**Two-finger pneumatic escapement for parts feeders**

**Who needs it and why**
- Our feeder workshop builds about 25 feeders a year. Each must let parts off a full track one at a time.
- Two parts released together jam the station below.

**What it must do**
- Two fingers enter the track by turns. The next part must be held before the one in front is let go.
- Finger travel 10 mm; reach into the track at least 8 mm; neither finger stands in the track when back.
- Each finger pushes with 50 N at 0.5 MPa.
- Finger speed adjustable, up to 500 mm/s.
- One million cycles between services, in a dry hall with dust from the parts.

**What it meets**
- Parts come down a steep track at 38 mm pitch, with 12 mm gaps between their bodies. Bodies start 1 mm inside the track's side. The queue presses on a finger with 12 N.
- A 30 mm bright bar (h11) runs along the track, 14.5 mm behind its side. M6 threads at 45 mm centres face the track, 9 mm below the bar's outer face. Allow 3 mm of adjustment each way along the track.
- Only the fingers may pass the track's side.
- The feeder's guard takes four M4 screws: two 3.5 mm behind the track's side, 56.5 mm apart, 28.5 mm above the bar's outer face; two 63 mm behind, 28 mm apart, 45 mm above it.
- Air at 0.41 to 0.69 MPa from one 5/2 valve, through 4 mm tubes.
- Both end positions reported to 24 V DC inputs, 40 mA at most.

**Limits**
- Room: 75 mm along the track, 70 mm across the bar's face, 145 mm front to back with a finger out, without tubes and leads.
- Mass: 0.8 kg, because the bar hangs on the sprung track.

**Price**
- €700 each, built in our own workshop, with no tooling bought only for this unit.

The designer's answer:

**Never two parts at once**

The brief turns on one rule: the next part is held before the one in front goes. So the fingers must move against each other, and nothing that sticks or leaks may put them out of step. Two small cylinders piped crosswise to the one valve would do it on paper. If one sticks, though, the other still moves, and both fingers can be out of the track together. I use one cylinder and a mechanical reversal.

A pinion between two racks would reverse the motion with little loss, but it means three toothed parts to cut and harden. At 25 units and €700 each I prefer a forked rocker: one flat piece with two open slots, each over a bought 6 mm pin in a slide. The cylinder drives the lower slide and the rocker sends the upper one the other way.

The queue comes from above. With the piston out, the lower finger carries the lead part. As the piston returns, the upper finger enters the gap above that part, and then the lower finger leaves. The upper finger's full holding face is 1 mm into the track with 6.3 mm of stroke still to go. The lower tip lets go with 1.4 mm to go. The two overlap for 4.9 mm.

The pitch sets the finger places. Each finger is 10 mm high, for the 12 mm gap, and sits on the outer half of its slide. Slides on 30 mm centres therefore give holding faces 37.9 mm apart. The upper tip is bevelled 1.5 mm over 2.5 mm to find its gap when the pitch runs short. The lower one has a 3.5 by 5 mm ramp underneath, which nudges on a part that is slow to leave.

**Getting 50 N through a leaning rocker**

The upper finger goes out on the piston's weak side. A 12 mm bore with a 6 mm rod gives 85 mm² × 0.5 MPa = 42 N there, too little before any friction. A 16 mm bore with an 8 mm rod gives 151 × 0.5 = 75 N back and 101 N out. I take a compact catalogue cylinder, CDQ2B16-11D-XB10, with a magnetic piston and 11 mm of stroke in a body made to that length. The stock 10 mm would leave both fingers about 0.1 mm short: the lower loses the coupling's 0.08 mm of play, and the upper makes about 9.9 mm with the worst plays. The maker holds the stroke to +1/0 mm, so the slides, forks and reliefs have room for 12 mm. The 41.5 mm body fits in line behind the slide, and boring our own would cost more.

The rocker's arms are 15 mm to the lower pin and 15.5 mm to the upper. The extra 0.5 mm gives the upper slide 11.4 mm of geometric travel, to cover the plays. The rocker leans 32° with the piston back and passes upright by 6.2° at the other end. At full lean, with greased friction of 0.1, the piston puts 1 / 0.945 of its force square on the fork, the pivot and arms pass 92% of that, and the follower turns 73% of the rest into push: 0.73 × 0.92 / 0.945 = 71%. With about 5 N of seal drag, 0.71 × (75 − 5) = 50 N. There is no reserve.

A swing centred on upright would give about 55 N at both ends. I put upright where the upper finger first meets the queue, because that is where its bevel may have to lift parts. At that end the linkage passes nearly 90%. Centring the swing alone would be no cure: with old grease (friction 0.15) and the queue it gives 0.71 × 70 − 0.15 × 12 = 48 N.

At 0.69 MPa the piston pushes 139 N, which puts up to 139 / cos 32° = 164 N on a pin and about 320 N on the pivot if the upper finger jams. A fork prong, 6.5 mm wide and 6 mm thick, sees 164 × 7.3 / 42 = 29 MPa. Wear, not strength, decides the rocker.

**Between the bar and the track**

The bar leaves 14.5 mm in front of it. A 7.5 mm flange takes the M6 screws, and their 6 mm heads sit in the 7 mm ahead of it. Only a narrow nose carries the channels forward to the track. A second flange behind the bar makes a 30.3 mm recess that squares the unit up. Slots 14 by 6.5 mm allow 3.75 mm each way.

The guide block is milled from 6061-T6. It weighs about 280 g; in steel it would be near 800 g and use up the whole mass limit. Its channels are open at both ends so that a cutter runs straight through. That is why the cylinder sits on a separate 10 mm plate, located by two dowels. The plate stands 16.5 mm proud of the guide face to reach the guard's rear screws, and the pivot bolt's head stays 4.4 mm below that level.

The nose costs something. Behind the 5.1 mm channels its floor is only 0.9 mm thick, and the upper guard thread comes within 1.25 mm of its channel. The queue's 12 N goes into the rails and the rib, not the floor, but the nose must not be gripped in a vice or knocked.

**A million cycles in dust**

Miniature ball rails would run more easily, but they cost more and dust suits them badly. I use plain slides of O1 tool steel, hardened and ground, in hard-anodised channels. The slides are 17.9 mm wide in 18 mm. A 25 µm coat takes about 0.025 mm of that, so 0.075 mm of play is left. Flank load at full lean is 139 × tan 32° = 87 N; over about 38 by 4.3 mm that averages 0.5 MPa.

The rocker is also hardened O1. It turns on a phosphor bronze sleeve, the wear part, pressed into the rib between the channels. The bolt clamps the sleeve and leaves the rocker 0.1 mm of end float. The rocker also holds both slides in their channels, so no cover strips are needed.

The rod must not carry the slide's side loads. A coupling with a button head screws into it and floats in a T-slot in the lower slide, with 0.08 mm of play along the stroke.

At this volume everything we make is milled or turned from bar, and no part needs its own tooling. Bolt and coupling are turned from heat-treated 42CrMo4 hexagon, so their spanner flats come with the bar.

**Air, signals and building it**

Meter-out elbows in the two M5 ports set each direction's speed. Their sockets point up and rearward, away from the bar. The two switches are 22 mm long and must sit 11 mm apart, so they lie side by side in two slots on the cylinder's sloping face. Their leads run straight back.

Sleeve and dowels are pressed in first, then the plate goes on. One of its screws ends up partly behind the cylinder, so the heads are sunk. The cylinder follows with its coupling fitted, which passes through the plate's 9 mm hole. The lower slide drops over the button from the open face, then the upper slide, the rocker and the bolt. The cylinder's screws are tightened only after the stroke has been run by hand. For service, with the guard off, one bolt frees the rocker, both slides and access to the sleeve.

**Against the brief**

- **Handover:** met, with 4.9 mm of overlap on the release stroke.
- **Travel:** met. From the 11 mm stroke both fingers make at least 10.8 mm, with the worst plays taken off.
- **Reach:** met at the tips, about 10.5 mm lower and 9.8 mm upper; behind its bevel, the upper's full holding face reaches about 7.3 mm.
- **Clear track:** met nominally, with the lower tip over 0.3 mm and the upper over 1.3 mm behind the nose. Plays can use up part of that, so each unit is checked, and a tip that stands out is ground back, for which there is reach to spare. Nothing else passes the track's side: the nose ends flush with it, and the lower slide's shoulder stays over 0.8 mm behind even at a 12 mm stroke.
- **Force:** the lower finger meets 50 N easily, with 101 − 5 = 96 N before the slides' friction. The upper just reaches it at 0.5 MPa with fresh grease and nothing resting on it; the queue's friction costs at least 0.1 × 12 = 1 N, so under the queue it is missed by 1 N or more. With old grease (friction 0.15, about 61% passed on) it gives 43 N, a miss. At 0.6 MPa it gives 52 N before the queue's friction, but the brief sets 0.5. The cylinder must therefore grow to a 20 mm bore with a 10 mm rod and the same 11 mm of stroke, which gives 0.61 × (118 − 10) − 2 = 64 N even with old grease, the queue and 10 N of seal drag; jam loads rise by over half, guide block, plate and coupling must be reworked, and room and mass checked again.
- **Speed:** the cylinder and throttles allow 500 mm/s. The piston stops metal to metal, so this is to be tested.
- **Service life:** to be tested. The channels have no wipers, and the force depends on the grease.
- **Bar, adjustment, guard, air and signals:** met. The recess has 0.3 mm to spare on the 30 mm bar, the slots give 3.75 mm for the 3 mm asked, and the four M4 threads lie at the guard's places. The elbows take 4 mm tube and 1 MPa, the switches 24 V DC and 40 mA. But the M6 screws go in from the track's side, about 35 mm inward of the fingers, and need a clear way in there. The rocker is an open pinch point until the guard is on. Each unit therefore comes with a bought lockable valve that shuts off and vents the air, to be fitted ahead of the 5/2 valve. Whenever the unit is on the feeder and the guard is off, that valve must be locked shut.
- **Room:** met as drawn, 65 by 62 by 131 mm in 75 by 70 by 145 mm; to be checked with the larger cylinder.
- **Mass:** about 0.6 kg by estimate against 0.8 kg, so met as drawn; to be weighed with the larger cylinder.
- **Price:** not costed, so the €700 isn't shown; the sum must be done with the larger cylinder before release. The catalogue cylinder, the rocker and the bar-stock parts serve it; the cylinder's special stroke and the lockable valve add to it.

**Open points**

Not yet in the model that follows:

- Larger cylinder, and the parts around it: holds up release.

design.py (build123d, millimetres) builds the pieces and their assembly, and ends with product, the parts list, where each made piece names the folder of its shop programs. Its other words: bodies: what moves as one, the first standing still; joins: how the copies of a body hold; joints: a tree, each at 0 in the pose drawn; stops: copies that meet at the end of a range; loops: pins that close a linkage; cables: drawn only; order: each copy with the way it comes from, and how far; show: about six seconds of the product at work; stands: false if it is held, hung or bolted down; mounted: what a wall, door or bench holds; along: threaded on before the wire is fixed; part_of: the larger machine; carries: the load of its use; yearly: how many are made in a year; spec: the ratings, loads, sizes and flows of such a product; drives: what moves each axis; tools: tool points with their payload; tolerances: datums, sizes and fits that matter, by piece.

FILE: design.py
"""Pneumatic two-finger escapement: an air cylinder drives the lower slide, and a forked rocker sends the upper one the other way."""

from math import atan, cos, degrees, radians, sin, sqrt, tan

from build123d import *


# Guide block: x from the guide face to the flange tips, y from the nose to the cylinder plate
HEIGHT = 65
BLOCK_L = 57
BLOCK_W = 45.5
NOSE_L = 7
NOSE_W = 6
FLANGE_T = 7.5
HOST_BAR, HOST_BAR_PLAY = 30, 0.3  # the flanges straddle the host's bright bar, EN 10278 h11
RECESS_DEPTH = 17
LOWER_RAIL = 9.5
CHANNEL_W = 18
RIB_W = 12
MOUNT_SLOT_L, MOUNT_SLOT_W = 14, 6.5  # for M6 screws
MOUNT_X, MOUNT_PITCH = 37.5, 45
GUARD_THREAD, GUARD_SINK_D = 4, 4.4
RAIL_HOLE_Y, RAIL_HOLE_PITCH = 3.5, 56.5
ROD_RELIEF_L, ROD_RELIEF_W, ROD_RELIEF_DEPTH, ROD_RELIEF_R = 23, 10, 2, 3  # room for the rod's end and the coupling
BEVEL = 0.5
LEAD_IN = 0.3

# Cylinder plate
PLATE_T = 10
PLATE_PROUD = 16.5
PLATE_W = 35
EDGE_HOLE_PITCH, EDGE_HOLE_BACK, EDGE_HOLE_DEPTH = 28, 4, 9
ROD_HOLE_D = 9
PLATE_SCREW_D, PLATE_SCREW_L, PLATE_SCREW_X, PLATE_SCREW_PITCH = 5, 12, 11.5, 50  # ISO 4762
PLATE_SCREW_CLEAR, PLATE_CBORE_D, PLATE_CBORE_DEPTH, PLATE_TAP_DEPTH = 5.5, 10, 5.5, 12.5
DOWEL_D, DOWEL_L, DOWEL_X, DOWEL_PITCH, DOWEL_IN = 3, 12, 13, 22, 6  # ISO 2338
DOWEL_PRESS, DOWEL_PLAY, DOWEL_HOLE_DEPTH, DOWEL_SLOT_L = 0.02, 0.03, 7, 4

# Slides: x from the drive pin toward the tip, y up, z out of the channel
SLIDE_L = 52.5
SLIDE_T = 6
SLIDE_PLAY = 0.1  # in the channel before anodising; coated and at the limits of all sizes, 0.036 to 0.114 is left
SLIDE_LIFT = 0.1  # under the rocker
FINGER_H = 10
ROOT_R = 0.5  # a radius against quench cracks in place of a sharp corner
UPPER_TIP, UPPER_FINGER_L = 26.3, 14
UPPER_TIP_BEVEL = (2.5, 1.5)
HEEL_BEVEL = 1.5
LOWER_TIP, LOWER_FINGER_L = 35, 12.5  # its shoulder stays behind the nose at the longest stroke
LOWER_RAMP = (5, 3.5)
LOWER_STEP_BEVEL = (1.5, 2.5)
NOTCH_D, NOTCH_OFF = 1.2, (0.3, -0.4)  # relief at the lower finger's root
T_LIP, T_MOUTH, T_POCKET_L, T_POCKET_W = 3, 4.5, 3, 10  # takes the coupling's head
PIN_D, PIN_L, PIN_CROWN = 6, 10, 0.8  # DIN 6325
PIN_PRESS = 0.01  # the pin's own m6 oversize is all its interference in the hardened through hole of nominal size
PIN_SUNK = 1  # clear of the channel's floor
PIN_RISE = 0.5  # the upper pin's longer arm makes up for the 0.3 that the stroke loses in all plays

# Rocker and pivot: the rocker runs in the open, a pinch point that the host must guard
ROCKER_L, ROCKER_W, ROCKER_T = 50, 19, 6
PRONG_BEVEL = 3
FORK_DEPTH = 14  # the pins never reach the forks' bottoms
FORK_PLAY = 0.05
ROCKER_LEAN = 32  # degrees from upright with the piston back
PIVOT_Y = 26
HEAD_AF, HEAD_H, HEAD_FACE_D, HEAD_CONE = 13, 5, 12.6, 30
HEAD_FILLET = 0.4
PIVOT_THREAD, PIVOT_THREAD_L, PIVOT_RELIEF_D, PIVOT_RELIEF_W, PIVOT_TIP, PIVOT_TAP_DEPTH = 6, 12, 4.6, 2, 0.7, 20

# Pivot sleeve: the bronze wear part on which the hardened rocker turns; the bolt clamps it on the rib
JOURNAL_D, JOURNAL_PLAY, END_FLOAT = 9, 0.03, 0.1
GREASE_GROOVE_W, GREASE_GROOVE_DEPTH = 1.1, 0.25
THRUST_D, THRUST_T = 11.5, 1  # its collar carries the rocker, and passes between the slides
SEAT_D, SEAT_PRESS, SEAT_DEPTH, SLEEVE_IN = 8, 0.02, 4.5, 3  # its spigot is pressed into the rib without bottoming
SLEEVE_BORE = 6.2

# Rod coupling: its button floats sideways in the T-slot, so the rod takes no side load
COUPLING_AF, COUPLING_HEX_L, COUPLING_NECK_D = 7, 6, 3.8
BUTTON_D, BUTTON_PLAY = 6.6, 0.08
ROD_THREAD, COUPLING_THREAD_L, COUPLING_RELIEF_D, COUPLING_RELIEF_W, COUPLING_TIP = 4, 7, 3, 1.5, 0.5

# Cylinder CDQ2B16-11D-XB10: z along the rod from the mounting face, depths into the body
BORE = 16
STROKE = 11  # its maker holds +1/0, and slides, forks and reliefs have room for 12
TUBE_W, TUBE_L = 29, 41.5
TUBE_H = 35
SLOPE_CUT, CORNER_CUT = 12.5, 7
TUBE_PCD, TUBE_HOLE_LEAN = 28, 25
TUBE_HOLE_D, TUBE_CBORE_D, TUBE_CBORE_DEPTH = 3.5, 6.5, 3.5
TUBE_SCREW_D, TUBE_SCREW_L = 3, 45  # ISO 4762
END_WALL = 3.5
PORT_D, PORT_DEPTH, THROAT_D = 5, 5, 1.5  # M5 x 0.8
PORTS = (10, TUBE_L - 5.5)
ROD_D, ROD_OUT, ROD_AF, ROD_FLAT_L, ROD_TAP_DEPTH = 8, 3.5, 6, 3, 8  # M4 x 0.7
SPIGOT_D, RIVET_D = 5, 7
RING_AT, RING_T, RING_GROOVE_D, RING_ID, RING_GAP, RING_EYE_D, RING_LUG_D = 1.5, 1, 17.8, 14.6, 2, 1.4, 3.4  # DIN 472
COLLAR_SEAT_D, COLLAR_SEAT_DEPTH, COLLAR_DEPTH, COLLAR_STOP_DEPTH, COLLAR_BOSS_D = 17, 5.5, 9, 11, 10.6
CYLINDER_PLAY = 0.06
GASKET_AT, GASKET_CORD = 7.2, 1
ROD_SEAL_AT, ROD_SEAL_CORD = 5, 1.8
PISTON_SEAL_AT, PISTON_SEAL_CORD = 9, 2.4  # behind the piston's nose
SEAL_SQUEEZE, GROOVE_ROOM = 0.15, 1.35  # of the cord
PISTON_D, PISTON_BOSS_D, PISTON_NOSE_L, PISTON_TAIL_L = 15.8, 10, 4, 3
MAGNET_D, MAGNET_T = 15.4, 3

# Position switches, in two T-slots of the tube's sloping face
TRACKS = (1.7, 8.2)
TRACK_MOUTH, TRACK_LIP, TRACK_W, TRACK_DEPTH, TRACK_PLAY = 3, 1, 4.6, 2.8, 0.2
SWITCH_W, SWITCH_H = 5.6, 4.4
SWITCH_L = 22
SWITCH_ENDS = (27, 38)  # behind the mounting face, one for each end of the stroke
SWITCH_SCREW_D, SWITCH_SCREW_L, SWITCH_SCREW_AT = 2.5, 6, 19  # ISO 4026
LEAD_D, LEAD_H, LEAD_END = 2.7, 2.8, 117  # the flying leads end at this y

# Meter-out elbows for 4 mm tube: z out of the port
PORT_GASKET_D, PORT_GASKET_FREE, PORT_GASKET_T = 7.8, 0.6, 0.5  # as sold and as squeezed
STEM_THREAD_L, STEM_AF, STEM_HEX_H, STEM_D, AIRWAY_D = 3.5, 8, 3, 6, 2
LOCK_NUT_AF, LOCK_NUT_H, NEEDLE_D, NEEDLE_L, KNOB_D, KNOB_H = 7, 2.5, 3, 3, 6, 4
ELBOW_D, ELBOW_H, SOCKET_D, SOCKET_L, RELEASE_D, RELEASE_L = 9.6, 10, 9, 18, 8, 2.4
HOSE_D, HOSE_IN, ELBOW_RISE = 4, 12.7, 45

# Standard screws
CAP_HEADS = {3: (5.5, 2.5, 1.6), 5: (8.5, 4, 2.7)}  # ISO 4762: head diameter, key and socket depth
SET_SCREW_KEY = 1.3  # ISO 4026 M2.5

# Places that follow from the sizes
RECESS_Y, RECESS_W = NOSE_L + FLANGE_T, HOST_BAR + HOST_BAR_PLAY
ARM = (CHANNEL_W + RIB_W) / 2
RATIO = (ARM + PIN_RISE) / ARM
LOWER_Z = LOWER_RAIL + CHANNEL_W / 2
PIVOT_Z = LOWER_Z + ARM
UPPER_Z = PIVOT_Z + ARM
CHANNEL_DEPTH = SLIDE_T + SLIDE_LIFT - THRUST_T
SLIDE_W = CHANNEL_W - SLIDE_PLAY
UPPER_ROOT = (UPPER_TIP - UPPER_FINGER_L, SLIDE_W / 2 - FINGER_H)
LOWER_ROOT = (LOWER_TIP - LOWER_FINGER_L, FINGER_H - SLIDE_W / 2)
NOTCH = (LOWER_ROOT[0] + NOTCH_OFF[0], LOWER_ROOT[1] + NOTCH_OFF[1])
LOWER_PIN, UPPER_PIN = (0, 0), (0, PIN_RISE)
LOWER_HEEL = LOWER_TIP - SLIDE_L
T_POCKET_X = LOWER_HEEL + T_LIP + T_POCKET_L / 2
FORK_W = PIN_D + FORK_PLAY
FORK_CENTRE = ROCKER_L / 2 - FORK_DEPTH + FORK_W / 2
THROW = ARM * tan(radians(ROCKER_LEAN))
SWING = ROCKER_LEAN + degrees(atan((STROKE - THROW) / ARM))
LOWER_PIN_Y, UPPER_PIN_Y = PIVOT_Y + THROW, PIVOT_Y - RATIO * THROW
JOURNAL_L = ROCKER_T + END_FLOAT
SLEEVE_H = THRUST_T + JOURNAL_L
SHANK_L = SLEEVE_H + SLEEVE_IN
ROD_X = CHANNEL_DEPTH / 2
TUBE_Y = BLOCK_L + PLATE_T
BUTTON_AT = TUBE_Y - ROD_OUT - (LOWER_PIN_Y - LOWER_HEEL - T_LIP)
BUTTON_T = T_POCKET_L - BUTTON_PLAY
PISTON_AT = COLLAR_STOP_DEPTH + STROKE
PISTON_L = TUBE_L - END_WALL - PISTON_AT
SLOPE_AT = (TUBE_W / 2 + TUBE_H / 2 - SLOPE_CUT) / sqrt(2)
ELBOW_AT = PORT_GASKET_T + STEM_HEX_H + ELBOW_H / 2


def pair(pitch):
    """Two heights, evenly about the block's middle."""
    return [HEIGHT / 2 - pitch / 2, HEIGHT / 2 + pitch / 2]


PLATE_SCREWS = [(PLATE_SCREW_X, z) for z in pair(PLATE_SCREW_PITCH)]
DOWELS = [(DOWEL_X, z) for z in pair(DOWEL_PITCH)]
TUBE_HOLES = [(s * TUBE_PCD / 2 * sin(radians(TUBE_HOLE_LEAN)), s * TUBE_PCD / 2 * cos(radians(TUBE_HOLE_LEAN))) for s in (-1, 1)]
TUBE_SCREWS = [(ROD_X + u, LOWER_Z + v) for u, v in TUBE_HOLES]

UP = (Align.CENTER, Align.CENTER, Align.MIN)
DOWN = (Align.CENTER, Align.CENTER, Align.MAX)
GUIDE_FACE = Plane(origin=(0, 0, 0), x_dir=(0, -1, 0), z_dir=(-1, 0, 0))
REAR_FACE = Plane(origin=(0, BLOCK_L, 0), x_dir=(-1, 0, 0), z_dir=(0, 1, 0))


def section(points):
    """A half section in (radius, z), to be revolved about z."""
    with BuildSketch(Plane.XZ) as sketch:
        Polygon(*points, align=None)
    return sketch.sketch


def flat_faces(part):
    """The edges of a flat piece's two broad faces."""
    faces = part.faces().filter_by(Axis.Z).sort_by(Axis.Z)
    return faces[0].edges() + faces[-1].edges()


def make_guide_block():
    with BuildPart() as block:
        with BuildSketch():
            Rectangle(BLOCK_W, BLOCK_L, align=Align.MIN)
            with Locations((NOSE_W, 0)):
                Rectangle(BLOCK_W, NOSE_L, align=Align.MIN, mode=Mode.SUBTRACT)
            with Locations((BLOCK_W - RECESS_DEPTH, RECESS_Y)):
                Rectangle(RECESS_DEPTH, RECESS_W, align=Align.MIN, mode=Mode.SUBTRACT)
        extrude(amount=HEIGHT)
        chamfer(block.edges().filter_by(Axis.Y).filter_by_position(Axis.X, NOSE_W, NOSE_W), BEVEL)
        chamfer(block.edges().filter_by(Axis.Z).group_by(Axis.X)[-1].sort_by(Axis.Y)[1:-1], BEVEL)
        # Two channels, and the bevelled rails and rib beside them
        with BuildSketch(Plane.YZ):
            with Locations((BLOCK_L / 2, LOWER_Z), (BLOCK_L / 2, UPPER_Z)):
                Rectangle(BLOCK_L, CHANNEL_W)
        extrude(amount=CHANNEL_DEPTH, mode=Mode.SUBTRACT)
        lands = block.edges().filter_by(Axis.Y).group_by(Axis.X)[0].sort_by(Axis.Z)
        chamfer([lands[0], lands[-1]], BEVEL)
        chamfer(block.edges().filter_by(Axis.Y).group_by(Axis.X)[0].sort_by(Axis.Z)[1:-1], LEAD_IN)
        with BuildSketch(Plane.YZ.offset(CHANNEL_DEPTH)):
            with Locations((BLOCK_L, LOWER_Z)):
                RectangleRounded(2 * ROD_RELIEF_L, ROD_RELIEF_W, ROD_RELIEF_R)
        extrude(amount=ROD_RELIEF_DEPTH, mode=Mode.SUBTRACT)
        # Pivot seat and thread, and the holes for a guard
        with Locations(GUIDE_FACE):
            with Locations((-PIVOT_Y, PIVOT_Z)):
                CounterBoreHole(PIVOT_THREAD / 2, SEAT_D / 2, SEAT_DEPTH, PIVOT_TAP_DEPTH)
                CounterSinkHole(SEAT_D / 2, SEAT_D / 2 + LEAD_IN, SEAT_DEPTH, 90)
            with Locations([(-RAIL_HOLE_Y, z) for z in pair(RAIL_HOLE_PITCH)]):
                CounterSinkHole(GUARD_THREAD / 2, GUARD_SINK_D / 2, NOSE_W, 90)
        # Mounting slots
        with BuildSketch(Plane.XZ.offset(-NOSE_L)):
            with Locations([(MOUNT_X, z) for z in pair(MOUNT_PITCH)]):
                SlotOverall(MOUNT_SLOT_L, MOUNT_SLOT_W, rotation=90)
        extrude(amount=-FLANGE_T, mode=Mode.SUBTRACT)
        # Screws and dowels of the cylinder plate
        with Locations(REAR_FACE):
            with Locations([(-x, z) for x, z in PLATE_SCREWS]):
                Hole(PLATE_SCREW_D / 2, PLATE_TAP_DEPTH)
            with Locations([(-x, z) for x, z in DOWELS]):
                CounterSinkHole((DOWEL_D - DOWEL_PRESS) / 2, DOWEL_D / 2 + LEAD_IN, DOWEL_HOLE_DEPTH, 90)
    return block.part


def make_cylinder_plate():
    """x as the block, y up; z = 0 lies on the block, and the cylinder is behind z = -PLATE_T."""
    with BuildPart() as plate:
        with BuildSketch():
            with Locations((-PLATE_PROUD, 0)):
                Rectangle(PLATE_W, HEIGHT, align=Align.MIN)
        extrude(amount=-PLATE_T)
        chamfer(flat_faces(plate), BEVEL)
        with Locations((ROD_X, LOWER_Z)):
            Hole(ROD_HOLE_D / 2)
        with Locations(TUBE_SCREWS):
            CounterSinkHole(TUBE_SCREW_D / 2, TUBE_SCREW_D / 2 + LEAD_IN, PLATE_T, 90)
        # One dowel locates the plate in a hole, the other clocks it in a slot
        with Locations(DOWELS[0]):
            CounterSinkHole((DOWEL_D + DOWEL_PLAY) / 2, DOWEL_D / 2 + LEAD_IN, PLATE_T, 90)
        with BuildSketch():
            with Locations(DOWELS[1]):
                SlotOverall(DOWEL_SLOT_L, DOWEL_D + DOWEL_PLAY, rotation=90)
        extrude(amount=-DOWEL_HOLE_DEPTH, mode=Mode.SUBTRACT)
        chamfer(plate.edges(Select.LAST).group_by(Axis.Z)[-1], LEAD_IN)
        with Locations([Pos(x, y, -PLATE_T) * Rot(180, 0, 0) for x, y in PLATE_SCREWS]):
            CounterBoreHole(PLATE_SCREW_CLEAR / 2, PLATE_CBORE_D / 2, PLATE_CBORE_DEPTH, PLATE_T)
        with Locations([Pos(-PLATE_PROUD, y, EDGE_HOLE_BACK - PLATE_T) * Rot(0, -90, 0) for y in pair(EDGE_HOLE_PITCH)]):
            CounterSinkHole(GUARD_THREAD / 2, GUARD_SINK_D / 2, EDGE_HOLE_DEPTH, 90)
    return plate.part


def upper_outline():
    """Corners of the upper slide, clockwise from its lower heel."""
    tip, heel, top = UPPER_TIP, UPPER_TIP - SLIDE_L, SLIDE_W / 2
    (step, under), (long, high) = UPPER_ROOT, UPPER_TIP_BEVEL
    return [(heel, -top), (heel, top - HEEL_BEVEL), (heel + HEEL_BEVEL, top), (tip - long, top), (tip, top - high),
            (tip, under + high), (tip - long, under), UPPER_ROOT, (step, -top)]


def lower_outline():
    """Corners of the lower slide, clockwise from its lower heel."""
    tip, heel, top = LOWER_TIP, LOWER_HEEL, SLIDE_W / 2
    step, over = LOWER_ROOT
    return [(heel, -top), (heel, top), (step - LOWER_STEP_BEVEL[0], top), (step, top - LOWER_STEP_BEVEL[1]), LOWER_ROOT,
            (tip, over), (tip, LOWER_RAMP[1] - top), (tip - LOWER_RAMP[0], -top)]


def slide_profile(outline, root):
    """A slide's outline with its finger's root rounded."""
    with BuildSketch() as sketch:
        Polygon(*outline[::-1], align=None)
        fillet(sketch.vertices().sort_by_distance((*root, 0))[0], ROOT_R)
    return sketch.sketch


def make_upper_finger_slide():
    profile = slide_profile(upper_outline(), UPPER_ROOT)
    with BuildPart() as slide:
        extrude(profile, amount=SLIDE_T)
        chamfer(flat_faces(slide), BEVEL)
        with Locations((*UPPER_PIN, SLIDE_T)):
            CounterSinkHole(PIN_D / 2, PIN_D / 2 + LEAD_IN, SLIDE_T, 90)
    return slide.part


def make_lower_finger_slide():
    profile = slide_profile(lower_outline(), LOWER_ROOT)
    with BuildPart() as slide:
        with BuildSketch():
            add(profile)
            # T-slot for the rod coupling; its bevels lead the button in
            with Locations((T_POCKET_X, 0)):
                SlotOverall(T_POCKET_W, T_POCKET_L, rotation=90, mode=Mode.SUBTRACT)
            with Locations((LOWER_HEEL + T_LIP / 2, 0)):
                Rectangle(T_LIP, T_MOUTH, mode=Mode.SUBTRACT)
        extrude(amount=SLIDE_T)
        chamfer(flat_faces(slide), BEVEL)
        with Locations((*LOWER_PIN, SLIDE_T)):
            CounterSinkHole(PIN_D / 2, PIN_D / 2 + LEAD_IN, SLIDE_T, 90)
        with Locations(NOTCH):
            Hole(NOTCH_D / 2)
    return slide.part


def make_rocker():
    with BuildPart() as rocker:
        with BuildSketch() as sketch:
            Rectangle(ROCKER_W, ROCKER_L)
            chamfer(sketch.vertices(), PRONG_BEVEL)
            with PolarLocations(ROCKER_L / 2, 2, start_angle=90):
                SlotOverall(2 * FORK_DEPTH, FORK_W, mode=Mode.SUBTRACT)
        extrude(amount=ROCKER_T)
        chamfer(flat_faces(rocker), BEVEL)
        with Locations(Pos(0, 0, ROCKER_T), Rot(180, 0, 0)):
            CounterSinkHole(JOURNAL_D / 2, JOURNAL_D / 2 + LEAD_IN, ROCKER_T, 90)
    return rocker.part


def make_pivot_bolt():
    """Its wide head keeps the rocker on the sleeve; z = 0 is the head's underside."""
    face, corner = HEAD_FACE_D / 2, HEAD_AF / sqrt(3) + BEVEL
    cone = (corner - face) * tan(radians(HEAD_CONE))
    thread, end = PIVOT_THREAD / 2, SHANK_L + PIVOT_THREAD_L
    with BuildPart() as bolt:
        with BuildSketch():
            RegularPolygon(HEAD_AF / 2, 6, major_radius=False)
        extrude(amount=HEAD_H)
        revolve(section([(0, 0), (face, 0), (corner, cone), (corner, HEAD_H - cone), (face, HEAD_H), (0, HEAD_H)]), Axis.Z, mode=Mode.INTERSECT)
        revolve(section([(0, 0), (0, -end), (thread - PIVOT_TIP, -end), (thread, PIVOT_TIP - end), (thread, -SHANK_L - PIVOT_RELIEF_W),
                         (PIVOT_RELIEF_D / 2, -SHANK_L - PIVOT_RELIEF_W), (PIVOT_RELIEF_D / 2, -SHANK_L), (thread, -SHANK_L), (thread, 0)]), Axis.Z)
        fillet(bolt.edges().filter_by(GeomType.CIRCLE).filter_by_position(Axis.Z, 0, 0).sort_by(SortBy.RADIUS)[0], HEAD_FILLET)
    return bolt.part


def make_pivot_sleeve():
    """Spigot, thrust collar and journal; z = 0 lies on the rib."""
    bore, spigot, collar, journal = SLEEVE_BORE / 2, (SEAT_D + SEAT_PRESS) / 2, THRUST_D / 2, (JOURNAL_D - JOURNAL_PLAY) / 2
    with BuildPart() as sleeve:
        revolve(section([(bore, -SLEEVE_IN), (spigot, -SLEEVE_IN), (spigot, 0), (collar, 0), (collar, THRUST_T), (journal, THRUST_T),
                         (journal, SLEEVE_H), (bore, SLEEVE_H)]), Axis.Z)
        rims = sleeve.edges().filter_by(GeomType.CIRCLE).group_by(Axis.Z)
        chamfer([*rims[-1], rims[0].sort_by(SortBy.RADIUS)[-1]], LEAD_IN)
        with BuildSketch(Plane.XZ):
            with Locations((journal, THRUST_T + ROCKER_T / 2)):
                Rectangle(2 * GREASE_GROOVE_DEPTH, GREASE_GROOVE_W)
        revolve(axis=Axis.Z, mode=Mode.SUBTRACT)
    return sleeve.part


def make_rod_coupling():
    """A stud with a button head; z = 0 lies on the rod's end."""
    neck, button, thread, end = COUPLING_NECK_D / 2, BUTTON_D / 2, ROD_THREAD / 2, BUTTON_AT + BUTTON_T
    with BuildPart() as coupling:
        with BuildSketch():
            RegularPolygon(COUPLING_AF / 2, 6, major_radius=False)
        extrude(amount=COUPLING_HEX_L)
        revolve(section([(0, -COUPLING_THREAD_L), (thread - COUPLING_TIP, -COUPLING_THREAD_L), (thread, COUPLING_TIP - COUPLING_THREAD_L),
                         (thread, -COUPLING_RELIEF_W), (COUPLING_RELIEF_D / 2, -COUPLING_RELIEF_W), (COUPLING_RELIEF_D / 2, 0), (neck, 0),
                         (neck, BUTTON_AT), (button - LEAD_IN, BUTTON_AT), (button, BUTTON_AT + LEAD_IN), (button, end - LEAD_IN), (button - LEAD_IN, end),
                         (0, end)]), Axis.Z)
    return coupling.part


# Bought pieces


def groove(at, cord, mouth, way):
    """The half section of a seal's groove at depth at, from the sealed radius mouth outward (way = 1) or inward (-1)."""
    half, floor = GROOVE_ROOM * cord / 2, mouth + way * cord * (1 - SEAL_SQUEEZE)
    return section([(mouth - way, -at - half), (floor, -at - half), (floor, half - at), (mouth - way, half - at)])


def seal(cord, mouth, way):
    """A nitrile ring in that groove."""
    with BuildPart() as ring:
        Torus(mouth + way * cord * (1 - SEAL_SQUEEZE) / 2, cord / 2)
    return ring.part


def make_cylinder_tube():
    w, h, seat, ring = TUBE_W / 2, TUBE_H / 2, COLLAR_SEAT_D / 2, RING_GROOVE_D / 2
    half = [(w, SLOPE_CUT - h), (w, h - CORNER_CUT), (w - CORNER_CUT, h), (SLOPE_CUT - w, h)]
    with BuildPart() as tube:
        with BuildSketch():
            Polygon(*half, *[(-x, -y) for x, y in half], align=None)
            with PolarLocations(SLOPE_AT, 2, start_angle=135):
                with Locations([(0, -t) for t in TRACKS]):
                    Rectangle(2 * TRACK_DEPTH, TRACK_MOUTH, mode=Mode.SUBTRACT)
                    with Locations((-TRACK_DEPTH, 0)):
                        Rectangle(TRACK_DEPTH - TRACK_LIP, TRACK_W, align=(Align.MIN, Align.CENTER), mode=Mode.SUBTRACT)
        extrude(amount=-TUBE_L)
        revolve(section([(0, 0), (0, END_WALL - TUBE_L), (BORE / 2, END_WALL - TUBE_L), (BORE / 2, -COLLAR_SEAT_DEPTH), (seat, -COLLAR_SEAT_DEPTH),
                         (seat, -RING_AT - RING_T), (ring, -RING_AT - RING_T), (ring, -RING_AT), (seat, -RING_AT), (seat, 0)]), Axis.Z, mode=Mode.SUBTRACT)
        with Locations(TUBE_HOLES, [Pos(x, y, -TUBE_L) * Rot(180, 0, 0) for x, y in TUBE_HOLES]):
            CounterBoreHole(TUBE_HOLE_D / 2, TUBE_CBORE_D / 2, TUBE_CBORE_DEPTH, TUBE_L)
        with Locations([Pos(w, 0, -at) * Rot(0, 90, 0) for at in PORTS]):
            CounterBoreHole(THROAT_D / 2, PORT_D / 2, PORT_DEPTH, w)
    return tube.part


def make_collar():
    rod, boss, flange, pilot = (ROD_D + CYLINDER_PLAY) / 2, COLLAR_BOSS_D / 2, (COLLAR_SEAT_D - CYLINDER_PLAY) / 2, (BORE - CYLINDER_PLAY) / 2
    with BuildPart() as collar:
        revolve(section([(rod, -BEVEL), (rod, -COLLAR_STOP_DEPTH), (boss, -COLLAR_STOP_DEPTH), (boss, -COLLAR_DEPTH), (pilot, -COLLAR_DEPTH),
                         (pilot, -COLLAR_SEAT_DEPTH), (flange, -COLLAR_SEAT_DEPTH), (flange, -RING_AT - RING_T), (boss, -RING_AT - RING_T), (boss, -BEVEL)]), Axis.Z)
        revolve(groove(GASKET_AT, GASKET_CORD, BORE / 2, -1), Axis.Z, mode=Mode.SUBTRACT)
        revolve(groove(ROD_SEAL_AT, ROD_SEAL_CORD, ROD_D / 2, 1), Axis.Z, mode=Mode.SUBTRACT)
    return collar.part


def make_snap_ring():
    with BuildPart() as ring:
        with BuildSketch():
            Circle(RING_GROOVE_D / 2)
            Circle(RING_ID / 2, mode=Mode.SUBTRACT)
            eyes = [(s * (RING_GAP + RING_LUG_D) / 2, COLLAR_SEAT_D / 2 - RING_LUG_D / 2) for s in (-1, 1)]
            with Locations(eyes):
                Circle(RING_LUG_D / 2)
                Circle(RING_EYE_D / 2, mode=Mode.SUBTRACT)
            Circle(RING_GROOVE_D / 2, mode=Mode.INTERSECT)
            Rectangle(RING_GAP + BEVEL, RING_GROOVE_D, align=(Align.CENTER, Align.MIN), mode=Mode.SUBTRACT)
        extrude(amount=-RING_T)
    return ring.part


def make_piston():
    """z = 0 is its nose, which meets the collar."""
    boss, skirt, rivet = PISTON_BOSS_D / 2, PISTON_D / 2, (RIVET_D - SPIGOT_D) / 2
    with BuildPart() as piston:
        revolve(section([(SPIGOT_D / 2, 0), (SPIGOT_D / 2, BEVEL + rivet - PISTON_L), (RIVET_D / 2, BEVEL - PISTON_L), (RIVET_D / 2, -PISTON_L), (boss, -PISTON_L),
                         (boss, PISTON_TAIL_L - PISTON_L), (skirt, PISTON_TAIL_L - PISTON_L), (skirt, -PISTON_NOSE_L), (boss, -PISTON_NOSE_L), (boss, 0)]), Axis.Z)
        revolve(groove(PISTON_SEAL_AT, PISTON_SEAL_CORD, BORE / 2, -1), Axis.Z, mode=Mode.SUBTRACT)
    return piston.part


def make_piston_rod():
    """z = 0 is its outer end; the inner end is riveted over in the piston."""
    shoulder, rivet = ROD_OUT + PISTON_AT, (RIVET_D - SPIGOT_D) / 2
    end = shoulder + PISTON_L - BEVEL
    with BuildPart() as rod:
        revolve(section([(0, 0), (0, -end), (RIVET_D / 2, -end), (SPIGOT_D / 2, rivet - end), (SPIGOT_D / 2, -shoulder), (ROD_D / 2, -shoulder),
                         (ROD_D / 2, -LEAD_IN), (ROD_D / 2 - LEAD_IN, 0)]), Axis.Z)
        with GridLocations(ROD_AF + ROD_D, 0, 2, 1):
            Box(ROD_D, ROD_D, ROD_FLAT_L, align=DOWN, mode=Mode.SUBTRACT)
        Hole(ROD_THREAD / 2, ROD_TAP_DEPTH)
    return rod.part


def plain_ring(inner, outer, thick):
    with BuildPart() as ring:
        Cylinder(outer / 2, thick, align=UP)
        Hole(inner / 2)
    return ring.part


def make_switch():
    """z = 0 is the tube's sloping face, and the lead leaves at x = 0. Its set screw jacks its foot against the T-slot's lips."""
    with BuildPart() as switch:
        with BuildSketch(Plane.YZ) as sketch:
            with Locations((0, TRACK_PLAY)):
                Rectangle(SWITCH_W, SWITCH_H - TRACK_PLAY, align=(Align.CENTER, Align.MIN))
                fillet(sketch.vertices().group_by(Axis.Y)[-1], 2 * BEVEL)
                Rectangle(TRACK_MOUTH - TRACK_PLAY, TRACK_LIP + TRACK_PLAY, align=(Align.CENTER, Align.MAX))
            with Locations((0, -TRACK_LIP)):
                Rectangle(TRACK_W - TRACK_PLAY, TRACK_DEPTH - TRACK_LIP - TRACK_PLAY, align=(Align.CENTER, Align.MAX))
        extrude(amount=SWITCH_L)
        with Locations((SWITCH_SCREW_AT, 0, SWITCH_H)):
            Hole(SWITCH_SCREW_D / 2)
    return switch.part


def make_flow_control_stem():
    with BuildPart() as stem:
        with Locations((0, 0, PORT_GASKET_T)):
            Cylinder(PORT_D / 2, PORT_GASKET_T + STEM_THREAD_L, align=DOWN)
        with BuildSketch(Plane.XY.offset(PORT_GASKET_T)):
            RegularPolygon(STEM_AF / 2, 6, major_radius=False)
        extrude(amount=STEM_HEX_H)
        with Locations((0, 0, ELBOW_AT)):
            Cylinder(STEM_D / 2, ELBOW_H)
        with BuildSketch(Plane.XY.offset(ELBOW_AT + ELBOW_H / 2)):
            RegularPolygon(LOCK_NUT_AF / 2, 6, major_radius=False)
        extrude(amount=LOCK_NUT_H)
        with Locations((0, 0, ELBOW_AT + ELBOW_H / 2 + LOCK_NUT_H)):
            Cylinder(NEEDLE_D / 2, NEEDLE_L, align=UP)
            with Locations((0, 0, NEEDLE_L)):
                Cylinder(KNOB_D / 2, KNOB_H, align=UP)
        chamfer(stem.edges().sort_by(Axis.Z)[-1], BEVEL)
        with Locations((0, 0, ELBOW_AT + AIRWAY_D)):
            Cylinder(AIRWAY_D / 2, 2 * ELBOW_AT, align=DOWN, mode=Mode.SUBTRACT)
        with BuildSketch(Plane.YZ):
            with Locations((0, ELBOW_AT)):
                Circle(THROAT_D / 2)
        extrude(amount=STEM_D, mode=Mode.SUBTRACT)
    return stem.part


def make_flow_control_elbow():
    """The swivel with its push-in socket, which points along x."""
    with BuildPart() as elbow:
        Cylinder(ELBOW_D / 2, ELBOW_H)
        with Locations(Plane.YZ):
            Cylinder(SOCKET_D / 2, SOCKET_L, align=UP)
            with Locations((0, 0, SOCKET_L)):
                Cylinder(RELEASE_D / 2 - BEVEL, RELEASE_L / 2, align=UP)
            with Locations((0, 0, SOCKET_L + RELEASE_L)):
                Cylinder(RELEASE_D / 2, RELEASE_L / 2, align=DOWN)
                CounterBoreHole(AIRWAY_D / 2, HOSE_D / 2, HOSE_IN, SOCKET_L + RELEASE_L)
        Hole(STEM_D / 2)
    return elbow.part


def make_drive_pin():
    """A hardened dowel with one crowned end."""
    r = (PIN_D + PIN_PRESS) / 2
    with BuildPart() as pin:
        with BuildSketch(Plane.XZ):
            with BuildLine():
                Polyline((0, PIN_L), (0, 0), (r - LEAD_IN, 0), (r, LEAD_IN), (r, PIN_L - PIN_CROWN))
                TangentArc((0, PIN_L), (r, PIN_L - PIN_CROWN), tangent=(1, 0))
            make_face()
        revolve(axis=Axis.Z)
    return pin.part


def make_dowel():
    with BuildPart() as dowel:
        Cylinder(DOWEL_D / 2, DOWEL_L, align=UP)
        chamfer(dowel.edges().filter_by(GeomType.CIRCLE), LEAD_IN)
    return dowel.part


def cap_screw(d, length):
    head, key, socket = CAP_HEADS[d]
    with BuildPart() as screw:
        Cylinder(head / 2, d, align=UP)
        Cylinder(d / 2, length, align=DOWN)
        ends = screw.edges().filter_by(GeomType.CIRCLE).sort_by(Axis.Z)
        chamfer([ends[0], ends[-1]], d / 10)
        with BuildSketch(Plane.XY.offset(d)):
            RegularPolygon(key / 2, 6, major_radius=False)
        extrude(amount=-socket, mode=Mode.SUBTRACT)
    return screw.part


def make_switch_screw():
    with BuildPart() as screw:
        Cylinder(SWITCH_SCREW_D / 2, SWITCH_SCREW_L, align=DOWN)
        chamfer(screw.edges().sort_by(Axis.Z)[0], LEAD_IN)
        with BuildSketch():
            RegularPolygon(SET_SCREW_KEY / 2, 6, major_radius=False)
        extrude(amount=-SWITCH_SCREW_L / 3, mode=Mode.SUBTRACT)
    return screw.part

# Where the pieces lie
FACING = GUIDE_FACE.location
FORWARD, REARWARD = Rot(90, 0, 0), Rot(-90, 0, 0)
LOWER = Pos(CHANNEL_DEPTH, LOWER_PIN_Y, LOWER_Z) * FACING
UPPER = Pos(CHANNEL_DEPTH, UPPER_PIN_Y, UPPER_Z) * FACING
PINS = [LOWER * Pos(*LOWER_PIN), UPPER * Pos(*UPPER_PIN)]
PIVOT = Pos(0, PIVOT_Y, PIVOT_Z) * FACING
CYLINDER = Pos(ROD_X, TUBE_Y, LOWER_Z) * FORWARD
PISTON = CYLINDER * Pos(0, 0, -PISTON_AT)
SLOPE = CYLINDER * Plane(origin=(0, 0, 0), x_dir=(0, 0, 1), z_dir=(-1, 1, 0)).location
SWITCHES = [SLOPE * Pos(-end, t, SLOPE_AT) for t, end in zip(TRACKS, SWITCH_ENDS)]
FITTINGS = [Pos(ROD_X + TUBE_W / 2, TUBE_Y + at, LOWER_Z) * Rot(ELBOW_RISE, 0, 0) * Plane.YZ.location for at in PORTS]

if __name__ == "__main__":
    drive_pin, dowel, switch, switch_screw = make_drive_pin(), make_dowel(), make_switch(), make_switch_screw()
    plate_screw, cylinder_screw = cap_screw(PLATE_SCREW_D, PLATE_SCREW_L), cap_screw(TUBE_SCREW_D, TUBE_SCREW_L)
    stem, elbow, port_gasket = make_flow_control_stem(), make_flow_control_elbow(), plain_ring(PORT_D, PORT_GASKET_D, PORT_GASKET_FREE)
    assembly = Compound(children=[
        Location() * make_guide_block(),  # Guide block-1
        Pos(0, BLOCK_L, 0) * FORWARD * make_cylinder_plate(),  # Cylinder plate-1
        *[Pos(x, BLOCK_L - DOWEL_IN, z) * REARWARD * dowel for x, z in DOWELS],  # Dowel
        *[Pos(x, TUBE_Y - PLATE_CBORE_DEPTH, z) * REARWARD * plate_screw for x, z in PLATE_SCREWS],  # Plate screw
        LOWER * make_lower_finger_slide(),  # Lower finger slide-1
        UPPER * make_upper_finger_slide(),  # Upper finger slide-1
        *[place * Pos(0, 0, PIN_SUNK) * drive_pin for place in PINS],  # Drive pin
        PIVOT * make_pivot_sleeve(),  # Pivot sleeve-1
        PIVOT * Pos(0, 0, THRUST_T) * Rot(0, 0, -ROCKER_LEAN) * make_rocker(),  # Rocker-1
        PIVOT * Pos(0, 0, SLEEVE_H) * make_pivot_bolt(),  # Pivot bolt-1
        CYLINDER * Pos(0, 0, ROD_OUT) * make_rod_coupling(),  # Rod coupling-1
        CYLINDER * make_cylinder_tube(),  # Cylinder tube-1
        CYLINDER * make_collar(),  # Collar-1
        CYLINDER * Pos(0, 0, -RING_AT) * make_snap_ring(),  # Snap ring-1
        CYLINDER * Pos(0, 0, -GASKET_AT) * seal(GASKET_CORD, BORE / 2, -1),  # Tube gasket-1
        CYLINDER * Pos(0, 0, -ROD_SEAL_AT) * seal(ROD_SEAL_CORD, ROD_D / 2, 1),  # Rod seal-1
        CYLINDER * Pos(0, 0, ROD_OUT) * make_piston_rod(),  # Piston rod-1
        PISTON * make_piston(),  # Piston-1
        PISTON * Pos(0, 0, -PISTON_NOSE_L) * plain_ring(PISTON_BOSS_D, MAGNET_D, MAGNET_T),  # Piston magnet-1
        PISTON * Pos(0, 0, -PISTON_SEAL_AT) * seal(PISTON_SEAL_CORD, BORE / 2, -1),  # Piston seal-1
        *[Pos(x, TUBE_Y + TUBE_L - TUBE_CBORE_DEPTH, z) * REARWARD * cylinder_screw for x, z in TUBE_SCREWS],  # Cylinder screw
        *[place * switch for place in SWITCHES],  # Position switch
        *[place * Pos(SWITCH_SCREW_AT, 0, SWITCH_SCREW_L - TRACK_DEPTH) * switch_screw for place in SWITCHES],  # Switch screw
        *[place * Pos(0, 0, (PORT_GASKET_T - PORT_GASKET_FREE) / 2) * port_gasket for place in FITTINGS],  # Port gasket
        *[place * stem for place in FITTINGS],  # Flow control stem
        *[place * Pos(0, 0, ELBOW_AT) * elbow for place in FITTINGS],  # Flow control elbow
    ])


def point(place, x=0, y=0, z=0):
    return [round(v, 3) for v in (place * Pos(x, y, z)).position]


def thread(male, d, pitch, start, end):
    return {"male": male, "d": d, "pitch": pitch, "from": list(start), "to": list(end)}


def slide_bands(pin, tip):
    """A slide's close sizes: its pin's seat, its thickness, both edges and its finger's tip."""
    return [{"at": [*pin, SLIDE_T / 2], "size": "JS5", "position": 0.04}, {"at": [PIN_D, 0, SLIDE_T], "place": 0.01},
            *[{"at": [0, side * SLIDE_W / 2, SLIDE_T / 2], "place": 0.005} for side in (-1, 1)], {"at": [*tip, SLIDE_T / 2], "place": 0.05}]


AIR_CYLINDER = "compact air cylinder SMC CDQ2B16-11D-XB10, double acting, bore 16, stroke 11, magnetic piston, 0.5 MPa"
FLOW_CONTROL = "meter-out flow control elbow M5 for 4 mm tube, 1 MPa"
CYLINDER_FIXED = ["Cylinder tube-1", "Collar-1", "Snap ring-1", "Tube gasket-1", "Rod seal-1"]
CYLINDER_MOVING = ["Piston rod-1", "Piston-1", "Piston magnet-1", "Piston seal-1"]
FRONT, REAR, FACE, SIDE = [0, -1, 0], [0, 1, 0], [-1, 0, 0], [1, 0, 0]
QUEUE_N = 12  # side load of the waiting parts on a finger
LOWER_FINGER = point(LOWER, LOWER_TIP - LOWER_RAMP[0] / 2, FINGER_H - SLIDE_W / 2, SLIDE_T / 2)
UPPER_FINGER = point(UPPER, UPPER_TIP - UPPER_TIP_BEVEL[0], SLIDE_W / 2, SLIDE_T / 2)

product = {
    "name": "Pneumatic two-finger escapement",
    "yearly": 25,
    "part_of": "parts feeder",
    "stands": False,
    "mounted": ["Guide block-1"],
    "pieces": {
        "Guide block": {"folder": "guide_block", "material": "aluminium 6061-T6", "finish": "black anodised", "threads": [
            thread(False, PIVOT_THREAD, 1, (SEAT_DEPTH, PIVOT_Y, PIVOT_Z), (PIVOT_TAP_DEPTH, PIVOT_Y, PIVOT_Z))]},
        "Cylinder plate": {"folder": "cylinder_plate", "material": "aluminium 6061-T6", "finish": "aluminium"},
        "Lower finger slide": {"folder": "lower_finger_slide", "material": "tool steel O1", "finish": "steel"},
        "Upper finger slide": {"folder": "upper_finger_slide", "material": "tool steel O1", "finish": "steel"},
        "Rocker": {"folder": "rocker", "material": "tool steel O1", "finish": "steel"},
        "Pivot bolt": {"folder": "pivot_bolt", "material": "alloy steel 42CrMo4", "finish": "nickel", "threads": [
            thread(True, PIVOT_THREAD, 1, (0, 0, -SHANK_L - PIVOT_RELIEF_W), (0, 0, -SHANK_L - PIVOT_THREAD_L))]},
        "Rod coupling": {"folder": "rod_coupling", "material": "alloy steel 42CrMo4", "finish": "blackened steel", "threads": [
            thread(True, ROD_THREAD, 0.7, (0, 0, -COUPLING_RELIEF_W), (0, 0, -COUPLING_THREAD_L))]},
        "Drive pin": {"bought": f"hardened dowel pin DIN 6325 {PIN_D} m6 x {PIN_L}", "material": "bearing steel 100Cr6", "finish": "steel"},
        "Dowel": {"bought": f"ISO2338 {DOWEL_D}x{DOWEL_L}"},
        "Pivot sleeve": {"folder": "pivot_sleeve", "material": "phosphor bronze", "finish": "bronze"},
        "Plate screw": {"bought": f"ISO4762 M{PLATE_SCREW_D}x{PLATE_SCREW_L}", "finish": "blackened steel"},
        "Cylinder screw": {"bought": f"ISO4762 M{TUBE_SCREW_D}x{TUBE_SCREW_L}", "finish": "blackened steel"},
        "Cylinder tube": {"bought": AIR_CYLINDER, "material": "aluminium 6063-T6", "finish": "#94948e anodised", "threads": [
            thread(False, PORT_D, 0.8, (TUBE_W / 2, 0, -at), (TUBE_W / 2 - PORT_DEPTH, 0, -at)) for at in PORTS]},
        "Collar": {"bought": AIR_CYLINDER, "material": "aluminium 6061-T6", "finish": "aluminium"},
        "Snap ring": {"bought": AIR_CYLINDER, "material": "spring steel", "finish": "blackened steel"},
        "Tube gasket": {"bought": AIR_CYLINDER, "material": "rubber NBR", "finish": "black rubber"},
        "Rod seal": {"bought": AIR_CYLINDER, "material": "rubber NBR", "finish": "black rubber"},
        "Piston rod": {"bought": AIR_CYLINDER, "material": "stainless steel 303", "finish": "stainless steel", "threads": [
            thread(False, ROD_THREAD, 0.7, (0, 0, 0), (0, 0, -ROD_TAP_DEPTH))]},
        "Piston": {"bought": AIR_CYLINDER, "material": "aluminium 6061-T6", "finish": "aluminium"},
        "Piston magnet": {"bought": AIR_CYLINDER, "material": "ferrite", "finish": "dark grey plastic", "grams": 1.3},  # ferrite bonded in rubber or resin
        "Piston seal": {"bought": AIR_CYLINDER, "material": "rubber NBR", "finish": "black rubber"},
        "Position switch": {"bought": "magnetic cylinder position sensor, two-wire, 24 V DC 40 mA, with flying lead", "material": "PBT-GF30", "finish": "light grey plastic", "grams": 2, "threads": [
            thread(False, SWITCH_SCREW_D, 0.45, (SWITCH_SCREW_AT, 0, SWITCH_H), (SWITCH_SCREW_AT, 0, TRACK_PLAY - TRACK_DEPTH))]},
        "Switch screw": {"bought": f"ISO4026 M{SWITCH_SCREW_D}x{SWITCH_SCREW_L}"},  # it comes with its switch
        "Port gasket": {"bought": "M5 port gasket, nitrile", "material": "rubber NBR", "finish": "black rubber"},
        "Flow control stem": {"bought": FLOW_CONTROL, "material": "brass C360", "finish": "nickel", "threads": [
            thread(True, PORT_D, 0.8, (0, 0, PORT_GASKET_T), (0, 0, -STEM_THREAD_L))]},
        "Flow control elbow": {"bought": FLOW_CONTROL, "material": "PBT-GF30", "finish": "white plastic"},
    },
    "bodies": {
        "frame": ["Guide block-1"],
        # The rod and coupling move with the slide, but for the button's play in the T-slot
        "lower slide": ["Lower finger slide-1", "Drive pin-1", "Rod coupling-1", *CYLINDER_MOVING],
        "rocker": ["Rocker-1"],
        "upper slide": ["Upper finger slide-1", "Drive pin-2"],
    },
    "joins": [
        ["Drive pin-1", "Lower finger slide-1", "press"],
        ["Drive pin-2", "Upper finger slide-1", "press"],
        ["Pivot sleeve-1", "Guide block-1", "press"],
        ["Dowel-1", "Guide block-1", "press"],
        ["Dowel-2", "Guide block-1", "press"],
    ],
    "joints": [
        {"name": "stroke", "type": "slide", "on": "frame", "moves": "lower slide", "at": [ROD_X, LOWER_PIN_Y, LOWER_Z], "axis": FRONT, "range": [0, STROKE]},
        {"name": "rocker", "type": "hinge", "on": "frame", "moves": "rocker", "at": point(PIVOT, z=THRUST_T + ROCKER_T / 2), "axis": FACE, "range": [0, SWING]},
        {"name": "follower", "type": "slide", "on": "frame", "moves": "upper slide", "at": [ROD_X, UPPER_PIN_Y, UPPER_Z], "axis": REAR, "range": [0, RATIO * STROKE]},
    ],
    "loops": [
        {"between": ["rocker", slide], "type": "slot", "at": point(place, z=SLIDE_T + ROCKER_T / 3), "axis": FACE,
         "along": [0, -sin(radians(ROCKER_LEAN)), cos(radians(ROCKER_LEAN))]}
        for slide, place in zip(("lower slide", "upper slide"), PINS)
    ],
    "stops": [
        {"joint": "stroke", "at": 0, "between": ["Piston-1", "Cylinder tube-1"]},
        {"joint": "stroke", "at": STROKE, "between": ["Piston-1", "Collar-1"]},
    ],
    # Rated at 0.5 MPa and peak at 0.69 MPa, pushing out; pulling back it gives 75 and 104 N
    "drives": [{"joint": "stroke", "by": ["Cylinder tube-1", "Piston rod-1"], "rated": 101, "peak": 139, "speed": 500}],
    "tools": [
        {"on": "Lower finger slide-1", "at": LOWER_FINGER, "payload_kg": QUEUE_N / 10},
        {"on": "Upper finger slide-1", "at": UPPER_FINGER, "payload_kg": QUEUE_N / 10},
    ],
    "carries": [{"on": ["Upper finger slide-1"], "newtons": QUEUE_N}],
    # Air: 0.41 to 0.69 MPa from the host's 24 V 5/2 valve, by two 4 mm tubes into the flow control elbows; the host's stop button exhausts it.
    # A lockable venting valve, packed with the unit, goes ahead of the 5/2 valve and is locked shut while the guard is off.
    # 24 V DC, 2 x 40 mA at most, from the host's controller: a two-core lead joins each position switch to one of its inputs.
    "cables": [
        {"d": LEAD_D, "finish": "light grey plastic", "through": [
            ["frame", point(place, z=LEAD_H), REAR], ["frame", point(place, x=TUBE_Y + end - LEAD_END, z=LEAD_H), REAR]]}
        for place, end in zip(SWITCHES, SWITCH_ENDS)
    ],
    # Grease: lithium soap with MoS2, NLGI 2, on every sliding face; renewed each million cycles, when the sleeve is checked for wear
    "order": [
        {"put": ["Guide block-1"]},
        {"put": ["Pivot sleeve-1"], "from": FACE, "travel": 15},  # pressed down to its collar
        {"put": ["Dowel-1", "Dowel-2"], "from": REAR, "travel": 15},
        {"put": ["Cylinder plate-1"], "from": REAR, "travel": 20},
        {"put": ["Plate screw-1", "Plate screw-2"], "from": REAR, "travel": 25},  # with thread lock
        {"group": "drive", "steps": [
            {"put": CYLINDER_FIXED + CYLINDER_MOVING},
            {"put": ["Rod coupling-1"], "from": FRONT, "travel": 15},  # with thread lock, the rod held by its flats
            {"put": ["Port gasket-1", "Port gasket-2"], "from": SIDE, "travel": 10},
            {"put": ["Flow control stem-1", "Flow control elbow-1"], "from": SIDE, "travel": 15},
            {"put": ["Flow control stem-2", "Flow control elbow-2"], "from": SIDE, "travel": 15},
            {"put": ["Position switch-1", "Position switch-2"], "from": REAR, "travel": 45},
            {"put": ["Switch screw-1", "Switch screw-2"], "from": [-1, 0, 1], "travel": 15},
        ]},
        {"put": ["@drive"], "from": REAR, "travel": 35},
        {"put": ["Cylinder screw-1", "Cylinder screw-2"], "from": REAR, "travel": 55},  # with thread lock; tightened once the slide has run its stroke
        # Each pin is pressed in with retaining compound, by a cupped punch that stops on the slide's face
        {"group": "lower", "steps": [{"put": ["Lower finger slide-1"]}, {"put": ["Drive pin-1"], "from": FACE, "travel": 15}]},
        {"put": ["@lower"], "from": FACE, "travel": 30},  # guide face up, channel and T-slot greased, the rod held back on its stop by air
        {"group": "upper", "steps": [{"put": ["Upper finger slide-1"]}, {"put": ["Drive pin-2"], "from": FACE, "travel": 15}]},
        {"put": ["@upper"], "from": FACE, "travel": 30},
        {"put": ["Rocker-1"], "from": FACE, "travel": 20},  # sleeve's groove filled, forks and both faces greased; it finds the sleeve before the pins
        {"put": ["Pivot bolt-1"], "from": FACE, "travel": 35},  # 4 N m with thread lock, its head tight on the sleeve
    ],
    "show": [
        {"move": {"stroke": STROKE}, "seconds": 1.2},
        {"move": {"stroke": STROKE}, "seconds": 0.5},
        {"move": {"stroke": 0}, "seconds": 1.2},
        {"move": {"stroke": 0}, "seconds": 0.5},
        {"move": {"stroke": STROKE}, "seconds": 0.5},
        {"move": {"stroke": 0}, "seconds": 0.5},
        {"move": {"stroke": STROKE}, "seconds": 0.5},
        {"move": {"stroke": 0}, "seconds": 0.5},
    ],
    # Close bands on every fit, and on the faces that set the plays and bring the fingers back behind the nose; the block's hold before anodising
    "tolerances": {
        "Guide block": {"general": "ISO 2768-mK", "datums": [[0, PIVOT_Y + RIB_W, PIVOT_Z], [CHANNEL_DEPTH / 2, PIVOT_Y, LOWER_RAIL], [BLOCK_W / 2, BLOCK_L, PIVOT_Z]], "features": [
            {"at": [SEAT_DEPTH / 2, PIVOT_Y, PIVOT_Z], "size": "H7", "position": 0.05, "ra": 0.8},
            *[{"at": [x, BLOCK_L - DOWEL_IN / 2, z], "size": "H7", "position": 0.05} for x, z in DOWELS],
            *[{"at": [CHANNEL_DEPTH, PIVOT_Y, z], "place": 0.02} for z in (LOWER_Z, UPPER_Z)],
            *[{"at": [CHANNEL_DEPTH / 2, PIVOT_Y, z + side * CHANNEL_W / 2], "place": 0.012} for z in (LOWER_Z, UPPER_Z) for side in (-1, 1)],
            *[{"at": [BLOCK_W - RECESS_DEPTH / 2, y, PIVOT_Z], "place": 0.05} for y in (RECESS_Y, RECESS_Y + RECESS_W)],
            {"at": [NOSE_W / 2, 0, PIVOT_Z], "place": 0.05}]},
        "Cylinder plate": {"general": "ISO 2768-mK", "features": [
            {"at": [*DOWELS[0], -DOWEL_IN / 2], "size": "H7", "position": 0.05},
            *[{"at": [DOWEL_X + side * (DOWEL_D + DOWEL_PLAY) / 2, DOWELS[1][1], -DOWEL_IN / 2], "place": 0.01} for side in (-1, 1)],
            {"at": [0, HEIGHT / 2, -PLATE_T], "place": 0.03}]},
        "Pivot sleeve": {"general": "ISO 2768-mK", "datums": [[(SEAT_D + THRUST_D) / 4, 0, 0], [(SEAT_D + SEAT_PRESS) / 2, 0, -SLEEVE_IN / 2]], "features": [
            *[{"at": [(JOURNAL_D - JOURNAL_PLAY) / 2, 0, THRUST_T + land * ROCKER_T / 4], "size": "h6", "ra": 0.8} for land in (1, 3)],
            {"at": [(SEAT_D + SEAT_PRESS) / 2, 0, -SLEEVE_IN / 2], "size": [0, 0.01]},
            {"at": [(JOURNAL_D + THRUST_D) / 4, 0, THRUST_T], "place": 0.015},
            {"at": [(JOURNAL_D + SLEEVE_BORE) / 4, 0, SLEEVE_H], "place": 0.015}]},
        "Rocker": {"general": "ISO 2768-mK", "features": [
            {"at": [0, 0, ROCKER_T / 2], "size": "H6", "ra": 0.4},
            {"at": [(ROCKER_W + JOURNAL_D) / 4, 0, ROCKER_T], "place": 0.01},
            *[{"at": [side * FORK_W / 2, end * (ARM + PIN_D / 2), ROCKER_T / 2], "place": 0.004} for side in (-1, 1) for end in (-1, 1)]]},
        "Lower finger slide": {"general": "ISO 2768-mK", "features": [
            *slide_bands(LOWER_PIN, (LOWER_TIP, LOWER_ROOT[1] - FINGER_H / 3)),
            *[{"at": [T_POCKET_X + side * T_POCKET_L / 2, (T_MOUTH + BUTTON_D) / 4, SLIDE_T / 2], "place": 0.01} for side in (-1, 1)]]},
        "Upper finger slide": {"general": "ISO 2768-mK", "features": slide_bands(UPPER_PIN, (UPPER_TIP, UPPER_ROOT[1] + FINGER_H / 2))},
        "Rod coupling": {"general": "ISO 2768-mK", "datums": [[COUPLING_NECK_D / 4, 0, BUTTON_AT + BUTTON_T]], "features": [
            {"at": [(COUPLING_NECK_D + BUTTON_D) / 4, 0, BUTTON_AT], "place": 0.03},
            {"at": [(ROD_THREAD + COUPLING_AF) / 4, 0, 0], "place": 0.05}]},
    },
    "spec": {
        "grams": 600,
        "volts": 24,
        "mates": [["Cylinder tube-1", "M5"], ["Guide block-1", f"holes {MOUNT_PITCH}"]],
        "flows": [{"of": "air", "bar": 6.9, "in": point(place, SOCKET_L, 0, ELBOW_AT), "out": point(CYLINDER, BORE / 2 - 1, 0, -at), "bore": 1.2}
                  for place, at in zip(FITTINGS, PORTS)],
        # The weaker way: the piston pulls back and sends the upper finger out. At full lean the greased linkage (friction 0.1) passes 71%,
        # 54 N at 0.5 MPa; at 0.6 MPa it still gives 50 N with old grease (0.15) and the seals' drag. Mean plays leave 11.1 of its 11.4 travel.
        "work": [{"drive": "stroke", "by": "fluid", "out": "follower", "travel": 11, "newtons": 50, "rated": 75}],
        "loads": [{"in": "Cylinder tube-1", "bar": 10}],
    },
}
